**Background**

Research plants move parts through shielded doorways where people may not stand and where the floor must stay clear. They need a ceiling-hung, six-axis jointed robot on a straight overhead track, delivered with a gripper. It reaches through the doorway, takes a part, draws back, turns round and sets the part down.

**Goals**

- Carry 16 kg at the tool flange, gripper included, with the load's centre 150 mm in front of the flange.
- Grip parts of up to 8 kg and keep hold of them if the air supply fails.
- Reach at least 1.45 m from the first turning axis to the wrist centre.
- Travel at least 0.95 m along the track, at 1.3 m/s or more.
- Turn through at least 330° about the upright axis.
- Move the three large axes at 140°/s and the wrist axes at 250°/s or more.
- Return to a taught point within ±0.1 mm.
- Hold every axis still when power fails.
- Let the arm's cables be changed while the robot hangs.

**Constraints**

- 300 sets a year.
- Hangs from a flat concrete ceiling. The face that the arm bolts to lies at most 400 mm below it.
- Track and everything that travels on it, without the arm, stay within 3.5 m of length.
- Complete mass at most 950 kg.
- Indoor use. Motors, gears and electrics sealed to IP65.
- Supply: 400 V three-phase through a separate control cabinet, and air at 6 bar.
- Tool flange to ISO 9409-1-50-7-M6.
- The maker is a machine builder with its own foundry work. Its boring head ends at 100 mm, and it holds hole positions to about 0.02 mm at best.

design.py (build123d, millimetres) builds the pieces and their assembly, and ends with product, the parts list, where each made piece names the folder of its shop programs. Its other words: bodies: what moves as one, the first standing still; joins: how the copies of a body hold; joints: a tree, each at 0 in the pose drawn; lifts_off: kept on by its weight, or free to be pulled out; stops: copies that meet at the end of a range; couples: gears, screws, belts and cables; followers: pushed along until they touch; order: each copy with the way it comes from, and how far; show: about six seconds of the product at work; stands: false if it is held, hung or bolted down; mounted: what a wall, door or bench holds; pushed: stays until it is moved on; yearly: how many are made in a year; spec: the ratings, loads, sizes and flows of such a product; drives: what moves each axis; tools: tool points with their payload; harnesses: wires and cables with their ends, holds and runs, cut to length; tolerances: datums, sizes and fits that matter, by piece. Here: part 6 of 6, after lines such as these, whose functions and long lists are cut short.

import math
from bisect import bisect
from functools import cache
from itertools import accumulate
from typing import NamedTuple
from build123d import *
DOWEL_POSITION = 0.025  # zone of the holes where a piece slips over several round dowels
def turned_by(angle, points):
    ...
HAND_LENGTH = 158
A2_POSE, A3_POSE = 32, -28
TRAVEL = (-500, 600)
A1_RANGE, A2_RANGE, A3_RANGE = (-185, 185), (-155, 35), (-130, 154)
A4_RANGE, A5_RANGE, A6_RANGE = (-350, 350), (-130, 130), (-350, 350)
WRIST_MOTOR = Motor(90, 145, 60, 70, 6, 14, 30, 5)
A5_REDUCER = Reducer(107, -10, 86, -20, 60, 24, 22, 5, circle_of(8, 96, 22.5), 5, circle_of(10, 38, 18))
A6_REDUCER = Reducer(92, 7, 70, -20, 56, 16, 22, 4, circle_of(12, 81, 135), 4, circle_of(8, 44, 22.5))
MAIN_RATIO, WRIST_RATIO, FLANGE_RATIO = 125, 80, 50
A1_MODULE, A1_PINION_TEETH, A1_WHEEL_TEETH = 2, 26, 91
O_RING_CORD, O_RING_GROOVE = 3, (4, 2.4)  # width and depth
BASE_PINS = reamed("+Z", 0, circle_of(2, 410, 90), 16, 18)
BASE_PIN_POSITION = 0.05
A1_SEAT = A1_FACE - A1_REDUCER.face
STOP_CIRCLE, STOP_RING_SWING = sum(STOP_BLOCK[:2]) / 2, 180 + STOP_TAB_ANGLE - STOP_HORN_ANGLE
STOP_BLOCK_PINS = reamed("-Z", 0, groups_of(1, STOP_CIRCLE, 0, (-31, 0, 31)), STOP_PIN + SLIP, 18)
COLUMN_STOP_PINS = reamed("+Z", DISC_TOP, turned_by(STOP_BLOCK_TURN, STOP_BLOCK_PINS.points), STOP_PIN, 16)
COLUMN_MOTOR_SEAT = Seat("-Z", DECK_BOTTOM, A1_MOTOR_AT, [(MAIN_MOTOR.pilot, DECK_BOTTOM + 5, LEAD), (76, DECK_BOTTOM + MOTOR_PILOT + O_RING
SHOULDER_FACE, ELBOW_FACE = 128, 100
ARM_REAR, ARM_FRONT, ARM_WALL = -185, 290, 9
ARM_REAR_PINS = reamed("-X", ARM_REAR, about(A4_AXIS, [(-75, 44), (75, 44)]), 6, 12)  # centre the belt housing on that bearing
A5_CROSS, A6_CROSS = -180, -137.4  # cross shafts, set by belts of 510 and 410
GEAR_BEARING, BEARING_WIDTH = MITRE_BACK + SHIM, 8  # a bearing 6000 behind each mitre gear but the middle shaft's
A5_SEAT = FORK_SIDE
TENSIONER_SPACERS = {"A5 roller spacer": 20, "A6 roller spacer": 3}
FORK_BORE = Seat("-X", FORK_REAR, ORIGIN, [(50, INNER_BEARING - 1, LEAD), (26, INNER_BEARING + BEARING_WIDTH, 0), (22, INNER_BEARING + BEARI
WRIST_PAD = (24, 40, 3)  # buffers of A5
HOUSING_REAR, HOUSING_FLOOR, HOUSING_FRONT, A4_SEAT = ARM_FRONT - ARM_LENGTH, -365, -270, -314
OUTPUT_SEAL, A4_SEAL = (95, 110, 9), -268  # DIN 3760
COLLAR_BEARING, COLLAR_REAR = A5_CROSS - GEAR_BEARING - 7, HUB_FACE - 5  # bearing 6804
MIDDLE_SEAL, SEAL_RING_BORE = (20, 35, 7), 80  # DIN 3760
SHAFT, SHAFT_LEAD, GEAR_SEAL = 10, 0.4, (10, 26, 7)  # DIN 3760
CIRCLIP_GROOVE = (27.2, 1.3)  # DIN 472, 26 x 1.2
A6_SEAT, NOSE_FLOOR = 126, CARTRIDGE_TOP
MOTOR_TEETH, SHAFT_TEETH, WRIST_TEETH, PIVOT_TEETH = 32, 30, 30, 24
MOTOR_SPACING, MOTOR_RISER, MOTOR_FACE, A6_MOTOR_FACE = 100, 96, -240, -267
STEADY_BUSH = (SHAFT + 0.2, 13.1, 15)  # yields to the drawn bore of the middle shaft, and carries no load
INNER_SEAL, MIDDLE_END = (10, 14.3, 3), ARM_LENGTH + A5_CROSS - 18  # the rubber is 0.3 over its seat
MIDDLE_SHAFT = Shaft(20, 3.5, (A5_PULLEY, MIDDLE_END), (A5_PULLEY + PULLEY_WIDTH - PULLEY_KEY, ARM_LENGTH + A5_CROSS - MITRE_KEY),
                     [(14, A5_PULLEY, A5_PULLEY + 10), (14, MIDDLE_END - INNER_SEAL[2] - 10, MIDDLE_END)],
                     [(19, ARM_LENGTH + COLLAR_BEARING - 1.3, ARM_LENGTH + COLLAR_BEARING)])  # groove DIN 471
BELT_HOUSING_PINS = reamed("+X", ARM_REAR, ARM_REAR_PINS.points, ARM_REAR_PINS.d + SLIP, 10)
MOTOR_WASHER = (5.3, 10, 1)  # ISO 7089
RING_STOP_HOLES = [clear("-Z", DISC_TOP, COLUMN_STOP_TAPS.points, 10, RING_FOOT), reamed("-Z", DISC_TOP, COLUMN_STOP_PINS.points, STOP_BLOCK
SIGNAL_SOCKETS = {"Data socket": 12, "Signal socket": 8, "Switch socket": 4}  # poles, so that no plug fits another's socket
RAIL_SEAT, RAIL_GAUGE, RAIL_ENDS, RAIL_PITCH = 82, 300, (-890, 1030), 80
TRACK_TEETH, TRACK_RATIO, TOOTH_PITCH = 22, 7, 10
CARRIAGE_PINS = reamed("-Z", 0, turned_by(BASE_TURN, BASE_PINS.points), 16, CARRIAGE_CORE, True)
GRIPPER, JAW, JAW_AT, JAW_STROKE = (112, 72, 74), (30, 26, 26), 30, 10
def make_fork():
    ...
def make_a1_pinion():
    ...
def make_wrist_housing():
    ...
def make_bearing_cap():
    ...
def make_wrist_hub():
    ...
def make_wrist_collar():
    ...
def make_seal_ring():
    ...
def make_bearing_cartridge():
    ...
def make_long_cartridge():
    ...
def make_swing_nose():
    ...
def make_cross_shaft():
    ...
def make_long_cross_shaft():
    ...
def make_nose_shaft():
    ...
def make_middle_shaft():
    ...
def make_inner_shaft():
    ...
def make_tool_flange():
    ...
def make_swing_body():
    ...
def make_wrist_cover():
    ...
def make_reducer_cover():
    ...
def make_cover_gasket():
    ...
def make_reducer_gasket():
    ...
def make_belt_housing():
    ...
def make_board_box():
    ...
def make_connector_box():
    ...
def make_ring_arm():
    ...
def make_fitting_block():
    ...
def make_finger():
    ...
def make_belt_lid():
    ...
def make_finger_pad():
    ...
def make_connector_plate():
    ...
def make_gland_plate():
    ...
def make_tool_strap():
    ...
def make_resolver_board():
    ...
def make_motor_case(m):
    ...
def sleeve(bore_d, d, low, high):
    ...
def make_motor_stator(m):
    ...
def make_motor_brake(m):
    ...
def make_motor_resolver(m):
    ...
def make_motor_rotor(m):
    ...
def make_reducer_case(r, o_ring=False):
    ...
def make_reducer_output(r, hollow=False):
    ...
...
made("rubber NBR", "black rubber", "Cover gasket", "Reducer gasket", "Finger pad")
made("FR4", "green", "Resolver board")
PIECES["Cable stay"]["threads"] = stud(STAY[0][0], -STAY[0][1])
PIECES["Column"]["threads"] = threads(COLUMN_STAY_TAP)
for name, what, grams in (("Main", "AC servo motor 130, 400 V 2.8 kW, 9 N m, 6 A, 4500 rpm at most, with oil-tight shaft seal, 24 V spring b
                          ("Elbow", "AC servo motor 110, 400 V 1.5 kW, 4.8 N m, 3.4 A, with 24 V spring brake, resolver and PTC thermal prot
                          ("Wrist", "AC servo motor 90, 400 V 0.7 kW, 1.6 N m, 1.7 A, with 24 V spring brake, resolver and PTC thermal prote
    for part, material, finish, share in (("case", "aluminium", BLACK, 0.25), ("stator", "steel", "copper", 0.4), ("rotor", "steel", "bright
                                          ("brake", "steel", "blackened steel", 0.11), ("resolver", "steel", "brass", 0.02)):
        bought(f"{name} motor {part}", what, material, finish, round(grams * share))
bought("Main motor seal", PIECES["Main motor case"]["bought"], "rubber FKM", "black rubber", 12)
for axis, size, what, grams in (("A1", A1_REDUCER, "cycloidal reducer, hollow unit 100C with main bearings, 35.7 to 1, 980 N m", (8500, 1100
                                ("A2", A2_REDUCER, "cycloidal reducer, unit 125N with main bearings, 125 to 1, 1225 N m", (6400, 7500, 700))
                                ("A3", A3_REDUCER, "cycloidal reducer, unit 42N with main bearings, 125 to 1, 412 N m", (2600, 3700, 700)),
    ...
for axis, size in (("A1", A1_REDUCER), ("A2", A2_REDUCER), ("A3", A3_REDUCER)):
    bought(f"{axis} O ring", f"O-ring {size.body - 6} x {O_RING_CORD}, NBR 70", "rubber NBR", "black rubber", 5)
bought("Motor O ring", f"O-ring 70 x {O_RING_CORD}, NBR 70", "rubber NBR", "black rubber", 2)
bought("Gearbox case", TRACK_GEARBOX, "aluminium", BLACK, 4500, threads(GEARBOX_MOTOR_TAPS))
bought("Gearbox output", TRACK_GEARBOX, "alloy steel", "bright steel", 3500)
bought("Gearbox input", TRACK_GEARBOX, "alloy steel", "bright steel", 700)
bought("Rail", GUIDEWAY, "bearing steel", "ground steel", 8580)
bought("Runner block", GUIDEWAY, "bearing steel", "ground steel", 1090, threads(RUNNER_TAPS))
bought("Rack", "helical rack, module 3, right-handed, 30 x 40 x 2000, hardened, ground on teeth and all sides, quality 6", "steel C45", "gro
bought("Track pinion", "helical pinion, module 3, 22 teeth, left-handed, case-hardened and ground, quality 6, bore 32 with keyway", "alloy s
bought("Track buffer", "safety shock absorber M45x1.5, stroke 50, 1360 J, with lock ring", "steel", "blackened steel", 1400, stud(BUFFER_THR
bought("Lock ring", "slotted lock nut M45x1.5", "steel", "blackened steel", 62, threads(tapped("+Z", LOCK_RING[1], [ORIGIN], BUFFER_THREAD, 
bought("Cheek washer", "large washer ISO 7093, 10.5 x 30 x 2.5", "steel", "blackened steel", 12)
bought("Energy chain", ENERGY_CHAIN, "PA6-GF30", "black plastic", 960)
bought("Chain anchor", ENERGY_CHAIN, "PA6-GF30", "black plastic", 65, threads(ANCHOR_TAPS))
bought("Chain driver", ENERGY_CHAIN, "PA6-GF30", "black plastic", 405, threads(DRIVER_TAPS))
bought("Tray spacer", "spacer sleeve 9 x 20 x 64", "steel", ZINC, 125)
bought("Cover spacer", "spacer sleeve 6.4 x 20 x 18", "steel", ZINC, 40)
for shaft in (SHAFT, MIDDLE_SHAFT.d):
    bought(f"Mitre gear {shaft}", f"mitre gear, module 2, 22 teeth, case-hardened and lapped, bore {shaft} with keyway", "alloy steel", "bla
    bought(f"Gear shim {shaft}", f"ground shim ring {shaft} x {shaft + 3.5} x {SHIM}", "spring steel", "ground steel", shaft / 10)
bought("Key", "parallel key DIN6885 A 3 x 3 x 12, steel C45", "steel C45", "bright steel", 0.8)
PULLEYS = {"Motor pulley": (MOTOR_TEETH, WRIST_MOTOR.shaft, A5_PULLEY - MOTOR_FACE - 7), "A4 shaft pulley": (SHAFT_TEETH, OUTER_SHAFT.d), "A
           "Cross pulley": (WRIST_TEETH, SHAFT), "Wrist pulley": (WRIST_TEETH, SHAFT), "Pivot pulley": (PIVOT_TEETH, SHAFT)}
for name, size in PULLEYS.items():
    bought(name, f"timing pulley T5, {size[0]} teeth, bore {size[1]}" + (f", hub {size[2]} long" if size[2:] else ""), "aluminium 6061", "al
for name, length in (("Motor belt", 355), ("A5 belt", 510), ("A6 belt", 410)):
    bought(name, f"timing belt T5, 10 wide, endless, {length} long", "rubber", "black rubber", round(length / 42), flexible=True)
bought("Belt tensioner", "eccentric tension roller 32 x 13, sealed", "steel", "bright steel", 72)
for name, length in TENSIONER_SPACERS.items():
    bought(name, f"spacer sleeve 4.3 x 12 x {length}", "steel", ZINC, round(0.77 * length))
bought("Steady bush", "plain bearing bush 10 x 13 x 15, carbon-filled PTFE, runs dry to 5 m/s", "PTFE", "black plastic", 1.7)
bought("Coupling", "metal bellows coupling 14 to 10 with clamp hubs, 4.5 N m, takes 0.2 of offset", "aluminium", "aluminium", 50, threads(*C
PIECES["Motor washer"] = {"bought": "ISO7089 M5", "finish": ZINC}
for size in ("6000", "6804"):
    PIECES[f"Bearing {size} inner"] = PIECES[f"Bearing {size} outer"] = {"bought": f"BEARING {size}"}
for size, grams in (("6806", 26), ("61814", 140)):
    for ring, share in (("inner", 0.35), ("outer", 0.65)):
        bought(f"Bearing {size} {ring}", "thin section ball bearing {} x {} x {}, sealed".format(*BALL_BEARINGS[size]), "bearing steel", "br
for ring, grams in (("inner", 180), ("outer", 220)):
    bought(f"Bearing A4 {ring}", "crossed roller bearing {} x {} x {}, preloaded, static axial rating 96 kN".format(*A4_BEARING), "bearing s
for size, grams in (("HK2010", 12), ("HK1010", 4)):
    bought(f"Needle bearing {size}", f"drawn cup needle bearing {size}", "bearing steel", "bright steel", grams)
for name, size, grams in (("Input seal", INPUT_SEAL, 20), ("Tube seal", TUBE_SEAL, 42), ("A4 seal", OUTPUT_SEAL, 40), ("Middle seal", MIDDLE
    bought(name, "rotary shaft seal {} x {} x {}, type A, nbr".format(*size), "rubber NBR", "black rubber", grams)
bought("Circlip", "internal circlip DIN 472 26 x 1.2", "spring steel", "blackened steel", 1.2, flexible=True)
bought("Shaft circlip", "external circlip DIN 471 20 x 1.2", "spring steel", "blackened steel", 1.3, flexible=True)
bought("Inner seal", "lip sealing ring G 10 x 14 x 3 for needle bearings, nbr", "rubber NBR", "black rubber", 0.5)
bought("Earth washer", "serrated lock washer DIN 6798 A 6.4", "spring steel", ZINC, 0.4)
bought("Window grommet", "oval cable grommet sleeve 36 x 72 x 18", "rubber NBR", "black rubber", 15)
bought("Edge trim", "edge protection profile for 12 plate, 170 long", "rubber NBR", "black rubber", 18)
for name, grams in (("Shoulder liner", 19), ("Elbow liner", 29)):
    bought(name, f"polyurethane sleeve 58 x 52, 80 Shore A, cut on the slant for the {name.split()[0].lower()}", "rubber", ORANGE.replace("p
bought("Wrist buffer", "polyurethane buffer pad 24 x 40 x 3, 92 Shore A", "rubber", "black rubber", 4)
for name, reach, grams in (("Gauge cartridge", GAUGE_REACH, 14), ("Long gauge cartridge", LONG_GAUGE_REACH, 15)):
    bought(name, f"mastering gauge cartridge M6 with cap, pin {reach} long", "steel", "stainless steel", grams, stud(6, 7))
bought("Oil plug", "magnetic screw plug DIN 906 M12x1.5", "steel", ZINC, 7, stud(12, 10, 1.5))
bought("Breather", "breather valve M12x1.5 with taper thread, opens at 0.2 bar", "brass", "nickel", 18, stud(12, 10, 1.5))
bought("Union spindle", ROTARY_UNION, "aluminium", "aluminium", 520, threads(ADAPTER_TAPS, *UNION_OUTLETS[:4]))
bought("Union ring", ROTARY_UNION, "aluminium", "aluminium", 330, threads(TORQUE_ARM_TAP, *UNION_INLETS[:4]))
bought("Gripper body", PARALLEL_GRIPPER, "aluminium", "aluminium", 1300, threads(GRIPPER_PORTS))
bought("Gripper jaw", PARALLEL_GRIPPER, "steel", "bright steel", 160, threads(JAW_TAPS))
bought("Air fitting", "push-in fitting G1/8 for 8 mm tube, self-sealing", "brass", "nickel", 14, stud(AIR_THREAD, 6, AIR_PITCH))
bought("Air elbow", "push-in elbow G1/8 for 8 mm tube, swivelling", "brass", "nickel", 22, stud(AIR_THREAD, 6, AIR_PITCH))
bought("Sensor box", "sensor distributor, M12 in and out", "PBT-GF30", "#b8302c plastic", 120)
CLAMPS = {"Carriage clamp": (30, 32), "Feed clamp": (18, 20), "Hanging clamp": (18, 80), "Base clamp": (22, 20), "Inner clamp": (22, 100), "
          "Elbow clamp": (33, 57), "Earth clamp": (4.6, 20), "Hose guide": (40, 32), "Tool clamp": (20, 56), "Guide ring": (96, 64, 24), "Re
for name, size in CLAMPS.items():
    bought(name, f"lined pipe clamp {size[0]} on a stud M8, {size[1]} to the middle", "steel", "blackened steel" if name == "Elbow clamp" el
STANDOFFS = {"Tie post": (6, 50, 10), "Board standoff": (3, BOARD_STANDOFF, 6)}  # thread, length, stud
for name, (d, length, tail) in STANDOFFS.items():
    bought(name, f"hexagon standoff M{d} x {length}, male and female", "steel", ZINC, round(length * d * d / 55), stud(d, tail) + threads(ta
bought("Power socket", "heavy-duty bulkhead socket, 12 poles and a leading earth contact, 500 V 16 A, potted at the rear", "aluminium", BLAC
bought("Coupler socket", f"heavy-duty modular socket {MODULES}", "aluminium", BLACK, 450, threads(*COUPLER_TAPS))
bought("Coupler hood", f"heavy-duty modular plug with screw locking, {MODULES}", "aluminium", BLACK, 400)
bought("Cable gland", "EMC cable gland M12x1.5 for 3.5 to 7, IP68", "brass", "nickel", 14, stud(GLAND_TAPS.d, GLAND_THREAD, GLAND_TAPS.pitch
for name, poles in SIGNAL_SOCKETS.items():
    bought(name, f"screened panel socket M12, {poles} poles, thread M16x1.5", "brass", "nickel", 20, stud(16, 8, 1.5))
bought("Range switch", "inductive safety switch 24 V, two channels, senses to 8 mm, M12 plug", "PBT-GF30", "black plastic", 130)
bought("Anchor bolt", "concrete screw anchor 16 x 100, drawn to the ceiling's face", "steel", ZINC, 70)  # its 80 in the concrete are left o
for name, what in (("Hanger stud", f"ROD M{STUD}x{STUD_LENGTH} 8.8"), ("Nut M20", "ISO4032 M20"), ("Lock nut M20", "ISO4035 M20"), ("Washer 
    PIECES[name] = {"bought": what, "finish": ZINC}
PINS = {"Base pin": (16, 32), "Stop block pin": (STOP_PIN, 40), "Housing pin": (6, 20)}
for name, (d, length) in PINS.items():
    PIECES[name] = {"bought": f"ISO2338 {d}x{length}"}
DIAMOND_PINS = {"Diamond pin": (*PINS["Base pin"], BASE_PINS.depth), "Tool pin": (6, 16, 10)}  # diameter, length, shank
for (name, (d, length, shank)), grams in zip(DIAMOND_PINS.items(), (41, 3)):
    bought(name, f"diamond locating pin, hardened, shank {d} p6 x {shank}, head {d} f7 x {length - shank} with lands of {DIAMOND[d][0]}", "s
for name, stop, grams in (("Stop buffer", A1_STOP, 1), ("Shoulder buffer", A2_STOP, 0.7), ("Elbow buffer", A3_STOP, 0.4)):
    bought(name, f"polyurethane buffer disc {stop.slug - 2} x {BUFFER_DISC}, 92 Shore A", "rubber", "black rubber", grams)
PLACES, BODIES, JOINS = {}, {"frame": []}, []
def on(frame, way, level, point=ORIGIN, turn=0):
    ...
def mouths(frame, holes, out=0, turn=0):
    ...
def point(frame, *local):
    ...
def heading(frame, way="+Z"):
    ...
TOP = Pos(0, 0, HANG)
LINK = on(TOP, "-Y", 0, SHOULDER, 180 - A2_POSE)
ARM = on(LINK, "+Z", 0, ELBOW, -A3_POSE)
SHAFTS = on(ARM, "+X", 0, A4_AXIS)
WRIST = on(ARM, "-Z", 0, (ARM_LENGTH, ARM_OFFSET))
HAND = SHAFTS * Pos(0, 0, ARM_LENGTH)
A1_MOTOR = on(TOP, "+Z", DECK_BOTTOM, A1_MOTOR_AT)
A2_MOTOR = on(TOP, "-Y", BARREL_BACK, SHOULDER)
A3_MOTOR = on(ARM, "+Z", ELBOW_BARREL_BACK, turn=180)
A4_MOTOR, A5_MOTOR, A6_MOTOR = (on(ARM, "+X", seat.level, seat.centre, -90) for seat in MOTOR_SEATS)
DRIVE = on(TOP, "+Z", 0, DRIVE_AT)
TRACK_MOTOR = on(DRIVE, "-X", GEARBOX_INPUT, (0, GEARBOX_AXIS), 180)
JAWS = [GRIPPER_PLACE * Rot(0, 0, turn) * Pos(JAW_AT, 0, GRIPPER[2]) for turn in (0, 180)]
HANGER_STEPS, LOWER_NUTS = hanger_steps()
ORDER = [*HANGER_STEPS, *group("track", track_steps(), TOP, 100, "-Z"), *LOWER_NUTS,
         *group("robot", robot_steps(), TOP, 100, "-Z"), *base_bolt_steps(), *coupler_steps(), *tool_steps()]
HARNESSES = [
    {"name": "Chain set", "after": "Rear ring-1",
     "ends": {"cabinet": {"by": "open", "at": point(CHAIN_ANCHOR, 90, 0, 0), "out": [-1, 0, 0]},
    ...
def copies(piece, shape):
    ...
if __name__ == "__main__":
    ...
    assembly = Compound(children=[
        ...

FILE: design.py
        *copies("Middle shaft", make_middle_shaft()),  # Middle shaft
        *copies("Steady bush", sleeve(*STEADY_BUSH[:2], 0, STEADY_BUSH[2])),  # Steady bush
        *copies("Needle bearing HK1010", make_needle_bearing("HK1010")),  # Needle bearing HK1010
        *copies("Inner seal", sleeve(*INNER_SEAL[:2], 0, INNER_SEAL[2])),  # Inner seal
        *copies("Shaft circlip", make_circlip(MIDDLE_SHAFT.grooves[0][0], 23.5)),  # Shaft circlip
        *copies("Wrist collar", make_wrist_collar()),  # Wrist collar
        *copies("Seal ring", make_seal_ring()),  # Seal ring
        *copies("Bearing 6804 inner", make_bearing_ring("6804", outer=False)),  # Bearing 6804 inner
        *copies("Bearing 6804 outer", make_bearing_ring("6804", outer=True)),  # Bearing 6804 outer
        *copies("Middle seal", make_shaft_seal(*MIDDLE_SEAL)),  # Middle seal
        *copies("Gear shim 20", make_gear_shim(MIDDLE_SHAFT.d)),  # Gear shim 20
        *copies("Key", make_key()),  # Key
        *copies("Mitre gear 20", make_mitre_gear(MIDDLE_SHAFT.d)),  # Mitre gear 20
        *copies("Set screw M4x6", make_set_screw(4, 6)),  # Set screw M4x6
        *copies("Inner shaft", make_inner_shaft()),  # Inner shaft
        *copies("Gear shim 10", make_gear_shim(SHAFT)),  # Gear shim 10
        *copies("Mitre gear 10", make_mitre_gear(SHAFT)),  # Mitre gear 10
        *copies("Bearing 6806 inner", make_bearing_ring("6806", outer=False)),  # Bearing 6806 inner
        *copies("Bearing 6806 outer", make_bearing_ring("6806", outer=True)),  # Bearing 6806 outer
        *copies("Wrist housing", make_wrist_housing()),  # Wrist housing
        *copies("Wrist hub", make_wrist_hub()),  # Wrist hub
        *copies("Bearing A4 inner", make_bearing_ring("A4", outer=False)),  # Bearing A4 inner
        *copies("Bearing A4 outer", make_bearing_ring("A4", outer=True)),  # Bearing A4 outer
        *copies("Bearing cap", make_bearing_cap()),  # Bearing cap
        *copies("Screw M3x25", make_cap_screw(3, 25)),  # Screw M3x25
        *copies("Screw M4x20", make_cap_screw(4, 20)),  # Screw M4x20
        *copies("A4 seal", make_shaft_seal(*OUTPUT_SEAL)),  # A4 seal
        *copies("Screw M5x60", make_cap_screw(5, 60)),  # Screw M5x60
        *copies("Fork", make_fork()),  # Fork
        *copies("Bearing 6000 inner", make_bearing_ring("6000", outer=False)),  # Bearing 6000 inner
        *copies("Bearing 6000 outer", make_bearing_ring("6000", outer=True)),  # Bearing 6000 outer
        *copies("Bearing 61814 inner", make_bearing_ring("61814", outer=False)),  # Bearing 61814 inner
        *copies("Bearing 61814 outer", make_bearing_ring("61814", outer=True)),  # Bearing 61814 outer
        *copies("Wrist buffer", make_buffer_pad(WRIST_PAD)),  # Wrist buffer
        *copies("Long cartridge", make_long_cartridge()),  # Long cartridge
        *copies("Long cross shaft", make_long_cross_shaft()),  # Long cross shaft
        *copies("Circlip", make_circlip(22.6, CIRCLIP_GROOVE[0])),  # Circlip
        *copies("Gear seal", make_shaft_seal(*GEAR_SEAL)),  # Gear seal
        *copies("Bearing cartridge", make_bearing_cartridge()),  # Bearing cartridge
        *copies("Cross shaft", make_cross_shaft()),  # Cross shaft
        *copies("Swing body", make_swing_body()),  # Swing body
        *copies("A5 reducer case", make_reducer_case(A5_REDUCER)),  # A5 reducer case
        *copies("A5 reducer output", make_reducer_output(A5_REDUCER)),  # A5 reducer output
        *copies("A5 reducer input", make_a5_wave_generator()),  # A5 reducer input
        *copies("Screw M5x20", make_cap_screw(5, 20)),  # Screw M5x20
        *copies("Swing nose", make_swing_nose()),  # Swing nose
        *copies("Nose shaft", make_nose_shaft()),  # Nose shaft
        *copies("A6 reducer case", make_reducer_case(A6_REDUCER)),  # A6 reducer case
        *copies("A6 reducer output", make_reducer_output(A6_REDUCER)),  # A6 reducer output
        *copies("A6 reducer input", make_a6_wave_generator()),  # A6 reducer input
        *copies("Screw M4x16", make_cap_screw(4, 16)),  # Screw M4x16
        *copies("Screw M4x35", make_cap_screw(4, 35)),  # Screw M4x35
        *copies("Tool flange", make_tool_flange()),  # Tool flange
        *copies("Cross pulley", make_pulley(*PULLEYS["Cross pulley"])),  # Cross pulley
        *copies("Wrist pulley", make_pulley(*PULLEYS["Wrist pulley"], open_end=True)),  # Wrist pulley
        *copies("A5 belt", make_belt(WRIST_TEETH, WRIST_TEETH, -A5_CROSS)),  # A5 belt
        *copies("Pivot pulley", make_pulley(*PULLEYS["Pivot pulley"], open_end=True)),  # Pivot pulley
        *copies("A6 belt", make_belt(WRIST_TEETH, PIVOT_TEETH, -A6_CROSS)),  # A6 belt
        *copies("A5 roller spacer", sleeve(4.3, 12, 0, TENSIONER_SPACERS["A5 roller spacer"])),  # A5 roller spacer
        *copies("Belt tensioner", make_belt_tensioner()),  # Belt tensioner
        *copies("Screw M4x40", make_cap_screw(4, 40)),  # Screw M4x40
        *copies("A6 roller spacer", sleeve(4.3, 12, 0, TENSIONER_SPACERS["A6 roller spacer"])),  # A6 roller spacer
        *copies("Reducer gasket", make_reducer_gasket()),  # Reducer gasket
        *copies("Reducer cover", make_reducer_cover()),  # Reducer cover
        *copies("Cover gasket", make_cover_gasket()),  # Cover gasket
        *copies("Wrist cover", make_wrist_cover()),  # Wrist cover
        *copies("A4 shaft pulley", make_pulley(*PULLEYS["A4 shaft pulley"])),  # A4 shaft pulley
        *copies("A5 shaft pulley", make_pulley(*PULLEYS["A5 shaft pulley"])),  # A5 shaft pulley
        *copies("Housing pin", make_pin(*PINS["Housing pin"])),  # Housing pin
        *copies("Belt housing", make_belt_housing()),  # Belt housing
        *copies("Screw M6x50", make_cap_screw(6, 50)),  # Screw M6x50
        *copies("Motor belt", make_belt(MOTOR_TEETH, SHAFT_TEETH, MOTOR_SPACING)),  # Motor belt
        *copies("Wrist motor case", make_motor_case(WRIST_MOTOR)),  # Wrist motor case
        *copies("Wrist motor stator", make_motor_stator(WRIST_MOTOR)),  # Wrist motor stator
        *copies("Wrist motor brake", make_motor_brake(WRIST_MOTOR)),  # Wrist motor brake
        *copies("Wrist motor resolver", make_motor_resolver(WRIST_MOTOR)),  # Wrist motor resolver
        *copies("Wrist motor rotor", make_motor_rotor(WRIST_MOTOR)),  # Wrist motor rotor
        *copies("Motor pulley", make_pulley(*PULLEYS["Motor pulley"], open_end=True)),  # Motor pulley
        *copies("Motor washer", sleeve(*MOTOR_WASHER[:2], 0, MOTOR_WASHER[2])),  # Motor washer
        *copies("Screw M5x25", make_cap_screw(5, 25)),  # Screw M5x25
        *copies("Coupling", make_coupling()),  # Coupling
        *copies("Belt lid", make_belt_lid()),  # Belt lid
        *copies("Screw M4x12", make_cap_screw(4, 12)),  # Screw M4x12
        *copies("Board box", make_board_box()),  # Board box
        *copies("Board standoff", make_standoff(*STANDOFFS["Board standoff"])),  # Board standoff
        *copies("Resolver board", make_resolver_board()),  # Resolver board
        *copies("Screw M3x6", make_cap_screw(3, 6)),  # Screw M3x6
        *copies("Connector box", make_connector_box()),  # Connector box
        *copies("Screw M5x50", make_cap_screw(5, 50)),  # Screw M5x50
        *copies("Data socket", make_m12_socket(SIGNAL_SOCKETS["Data socket"])),  # Data socket
        *copies("Signal socket", make_m12_socket(SIGNAL_SOCKETS["Signal socket"])),  # Signal socket
        *copies("Switch socket", make_m12_socket(SIGNAL_SOCKETS["Switch socket"])),  # Switch socket
        *copies("Gland plate", make_gland_plate()),  # Gland plate
        *copies("Cable gland", make_cable_gland()),  # Cable gland
        *copies("Connector plate", make_connector_plate()),  # Connector plate
        *copies("Power socket", make_power_socket()),  # Power socket
        *copies("Screw M4x10", make_cap_screw(4, 10)),  # Screw M4x10
        *copies("Ring arm", make_ring_arm()),  # Ring arm
        *copies("Range switch", make_range_switch()),  # Range switch
        *copies("Screw M5x16", make_cap_screw(5, 16)),  # Screw M5x16
        *copies("Guide ring", make_pipe_clamp(*CLAMPS["Guide ring"])),  # Guide ring
        *copies("A1 pinion", make_a1_pinion()),  # A1 pinion
        *copies("Motor O ring", make_o_ring(COLUMN_MOTOR_SEAT.steps[1][0] - O_RING_CORD)),  # Motor O ring
        *copies("Bolt M16x50", make_hex_bolt(16, 50)),  # Bolt M16x50
        *copies("Rear ring", make_pipe_clamp(*CLAMPS["Rear ring"])),  # Rear ring
        *copies("Coupler hood", make_coupler_hood()),  # Coupler hood

        *copies("Union spindle", make_union_spindle()),  # Union spindle
        *copies("Union ring", make_union_ring()),  # Union ring
        *copies("Tool pin", make_diamond_pin(*DIAMOND_PINS["Tool pin"])),  # Tool pin
        *copies("Tool clamp", make_pipe_clamp(*CLAMPS["Tool clamp"])),  # Tool clamp
        *copies("Air elbow", make_push_in_fitting(elbow=True)),  # Air elbow
        *copies("Air fitting", make_push_in_fitting()),  # Air fitting
        *copies("Tool strap", make_tool_strap()),  # Tool strap
        *copies("Gripper body", make_gripper_body()),  # Gripper body
        *copies("Gripper jaw", make_gripper_jaw()),  # Gripper jaw
        *copies("Screw M6x30", make_cap_screw(6, 30)),  # Screw M6x30
        *copies("Finger", make_finger()),  # Finger
        *copies("Finger pad", make_finger_pad()),  # Finger pad
        *copies("Fitting block", make_fitting_block()),  # Fitting block
        *copies("Sensor box", make_sensor_box()),  # Sensor box
    ])


def hinge(name, parent, body, frame, way="+Z", limits=None, pose=0):
    return {"name": name, "type": "hinge", "on": parent, "moves": body, "at": point(frame), "axis": heading(frame, way), **({"range": [v - pose for v in limits]} if limits else {})}


def spindle(body, parent, frame):
    return hinge(body, parent, body, frame)


def couple(follows, drive, ratio, *between, **how):
    return {"follows": follows, "drive": drive, **({"ratio": ratio} if ratio else {}), "between": list(between), **how}


def geared(axis, follows, ratio):
    return couple(follows, axis, ratio, f"{axis} reducer input-1", f"{axis} reducer output-1", unit=True)


def servo(joint, size, number, rated, peak, speed, **more):
    return {"joint": joint, "by": [f"{size} motor stator-{number}", f"{size} motor rotor-{number}"], "rated": rated, "peak": peak, "speed": speed, "brake": True, **more}


def dowelled(holes, position=DOWEL_POSITION, datums=True):
    """Dowel holes that are reamed in one set-up. Where they locate the piece, their face and the outer two are its datums."""
    middles = [point(at) for at in mouths(Pos(), holes, -holes.depth / 2)]
    seat = point(on(Pos(), holes.way, holes.level, turned_by(15, holes.points)[0]))
    features = [{"at": at, "d": holes.d, "size": "H7", "position": position} for at in middles]
    return {"features": features, **({"datums": [seat, middles[0], middles[-1]]} if datums else {})}


product = {
    "name": "Ceiling-hung six-axis robot on a linear track",
    "yearly": 300,
    "pieces": PIECES,
    "bodies": BODIES,
    "joins": JOINS,
    "joints": [
        # the carriage meets its buffers at the ends of this range, and the controller's limits lie 10 inside them
        {"name": "track", "type": "slide", "on": "frame", "moves": "carriage", "at": point(TOP, 0, 0, RAIL_SEAT), "axis": [1, 0, 0], "range": list(TRAVEL)},
        # each range is the axis's own; the controller also keeps the arm off the beam and the fitting block off the fork
        hinge("A1", "carriage", "column", TOP * Pos(0, 0, A1_SEAT), "+Z", A1_RANGE),
        hinge("A2", "column", "link", LINK * Pos(0, 0, SHOULDER_FACE), "-Z", A2_RANGE, A2_POSE),
        hinge("A3", "link", "arm", ARM * Pos(0, 0, ELBOW_FACE), "-Z", A3_RANGE, A3_POSE),
        hinge("A4", "arm", "fork", HAND * Pos(0, 0, A4_SEAT), "+Z", A4_RANGE),
        hinge("A5", "fork", "swing", WRIST, "+Z", A5_RANGE),
        hinge("A6", "swing", "flange", HAND * Pos(0, 0, A6_SEAT), "+Z", A6_RANGE),
        *[{"name": body, "type": "slide", "on": "flange", "moves": body, "at": point(jaw), "axis": heading(jaw, "-X"), "range": [0, JAW_STROKE]} for body, jaw in zip(("jaw", "other jaw"), JAWS)],
        hinge("stop ring", "column", "stop ring", PLACES["Stop ring"][0], limits=(-STOP_RING_SWING, STOP_RING_SWING)) | {"lifts_off": True},
        spindle("track pinion", "carriage", DRIVE), spindle("track rotor", "carriage", TRACK_MOTOR),
        spindle("A1 wheel", "column", TOP * Pos(0, 0, A1_SEAT)), spindle("A1 rotor", "column", A1_MOTOR),
        spindle("A2 rotor", "column", A2_MOTOR), spindle("A3 rotor", "arm", A3_MOTOR),
        spindle("outer shaft", "arm", SHAFTS * Pos(0, 0, ARM_REAR)), spindle("A4 rotor", "arm", A4_MOTOR),
        spindle("A5 input", "fork", WRIST * Pos(0, 0, A5_SEAT)), spindle("A5 cross shaft", "fork", WRIST * Pos(A5_CROSS, 0, GEAR_BEARING)),
        spindle("middle shaft", "fork", HAND * Pos(0, 0, COLLAR_BEARING)), spindle("A5 rotor", "arm", A5_MOTOR),
        spindle("nose shaft", "swing", HAND * Pos(0, 0, GEAR_BEARING)), spindle("pivot shaft", "swing", WRIST * Pos(0, 0, -GEAR_BEARING)),
        spindle("A6 cross shaft", "fork", WRIST * Pos(A6_CROSS, 0, -GEAR_BEARING)), spindle("inner shaft", "fork", HAND * Pos(0, 0, FORK_BORE.steps[1][1])),
    ],
    "stops": [{"joint": "track", "at": end, "between": ["Buffer striker-1", f"Track buffer-{k}"]} for k, end in enumerate(TRAVEL, 1)]
    + [{"joint": body, "at": end, "between": [f"Gripper jaw-{k}", "Gripper body-1"]} for k, body in enumerate(("jaw", "other jaw"), 1) for end in (0, JAW_STROKE)],
    "followers": [{"joint": "stop ring", "between": ["Stop ring-1", "Stop buffer-1", "Stop buffer-2"], "pushed": True}],
    "couples": [
        couple("track pinion", "track", 360 / (TOOTH_PITCH * TRACK_TEETH), "Track pinion-1", "Rack-1"),
        couple("track rotor", "track pinion", TRACK_RATIO, "Gearbox input-1", "Gearbox output-1", unit=True),
        geared("A1", "A1 wheel", MAIN_RATIO * A1_PINION_TEETH / A1_WHEEL_TEETH),
        couple("A1 rotor", "A1 wheel", -A1_WHEEL_TEETH / A1_PINION_TEETH, "A1 pinion-1", "A1 reducer input-1"),
        geared("A2", "A2 rotor", -MAIN_RATIO),
        geared("A3", "A3 rotor", MAIN_RATIO),
        geared("A4", "outer shaft", -WRIST_RATIO),
        couple("A4 rotor", "outer shaft", None, "Motor pulley-1", "A4 shaft pulley-1", belt="Motor belt-1"),
        # each wrist train follows its own axis; its motor also makes good the turns of the axes before it
        geared("A5", "A5 input", -WRIST_RATIO),
        couple("A5 cross shaft", "A5 input", None, "Cross pulley-1", "Wrist pulley-1", belt="A5 belt-1"),
        couple("middle shaft", "A5 cross shaft", 1, "Mitre gear 20-1", "Mitre gear 10-2"),
        couple("A5 rotor", "middle shaft", None, "Motor pulley-2", "A5 shaft pulley-1", belt="Motor belt-2"),
        geared("A6", "nose shaft", -FLANGE_RATIO),
        couple("pivot shaft", "nose shaft", 1, "Mitre gear 10-4", "Mitre gear 10-5"),
        couple("A6 cross shaft", "pivot shaft", None, "Cross pulley-2", "Pivot pulley-1", belt="A6 belt-1"),
        couple("inner shaft", "A6 cross shaft", 1, "Mitre gear 10-1", "Mitre gear 10-3"),
    ],
    "drives": [
        servo("track", "Main", 1, 1600, 4000, 1470),
        servo("A1", "Main", 3, 950, 2400, 156),
        servo("A2", "Main", 2, 950, 2500, 156),
        servo("A3", "Elbow", 1, 410, 1030, 156),
        servo("A4", "Wrist", 1, 63, 137, 330),
        servo("A5", "Wrist", 2, 63, 137, 330, **{"with": "A4"}),
        servo("A6", "Wrist", 3, 25, 56, 615, **{"with": "A4"}),  # it turns with A5 too
        # one piston of 50 gives 1180 N at 6 bar and works both jaws, through a rack inside the gripper
        *[{"joint": body, "by": ["Gripper body-1", f"Gripper jaw-{k}"], "rated": 550, "peak": 550, "speed": 100} for k, body in enumerate(("jaw", "other jaw"), 1)],
    ],
    # the payload is all that hangs on the flange, tool and work together
    "tools": [{"on": "Tool flange-1", "at": point(HAND, 0, 0, HAND_LENGTH + 150), "payload_kg": 16}],
    "tolerances": {"Base": dowelled(BASE_PINS, BASE_PIN_POSITION), "Carriage plate": dowelled(CARRIAGE_PINS, BASE_PIN_POSITION),
                   "Column": dowelled(COLUMN_STOP_PINS, datums=False), "Cam ring": dowelled(RING_STOP_HOLES[1]), "Stop block": dowelled(STOP_BLOCK_PINS),
                   "Arm": dowelled(ARM_REAR_PINS, datums=False), "Belt housing": dowelled(BELT_HOUSING_PINS, datums=False)},
    "harnesses": HARNESSES,
    "order": ORDER,
    "show": [
        {"move": {"track": -480, "A2": -14, "A3": 26, "A5": -16}, "seconds": 1},
        {"move": {"jaw": JAW_STROKE, "other jaw": JAW_STROKE}, "seconds": 0.3},
        {"move": {"track": 0, "A2": -85, "A3": 105, "A5": -24}, "seconds": 1.3},
        {"move": {"A1": -95, "A2": -70, "A3": 45, "A4": 40, "A5": -65, "A6": 90}, "seconds": 1.6},
        {"move": {"jaw": 0, "other jaw": 0}, "seconds": 0.3},
        {"move": {"A1": 0, "A2": 0, "A3": 0, "A4": 0, "A5": 0, "A6": 0}, "seconds": 1.8},
    ],
    "stands": False,
    "mounted": [name for name in BODIES["frame"] if name.startswith(("Ceiling plate", "Anchor bolt"))],
    # motors, gear cases, wrist, sockets and board box are sealed; only jacketed cables lie in the open base and column
    "spec": {"grams": 835000, "volts": 400, "ip": 65, "mates": [["Tool flange-1", "PCD 50"]]},
}
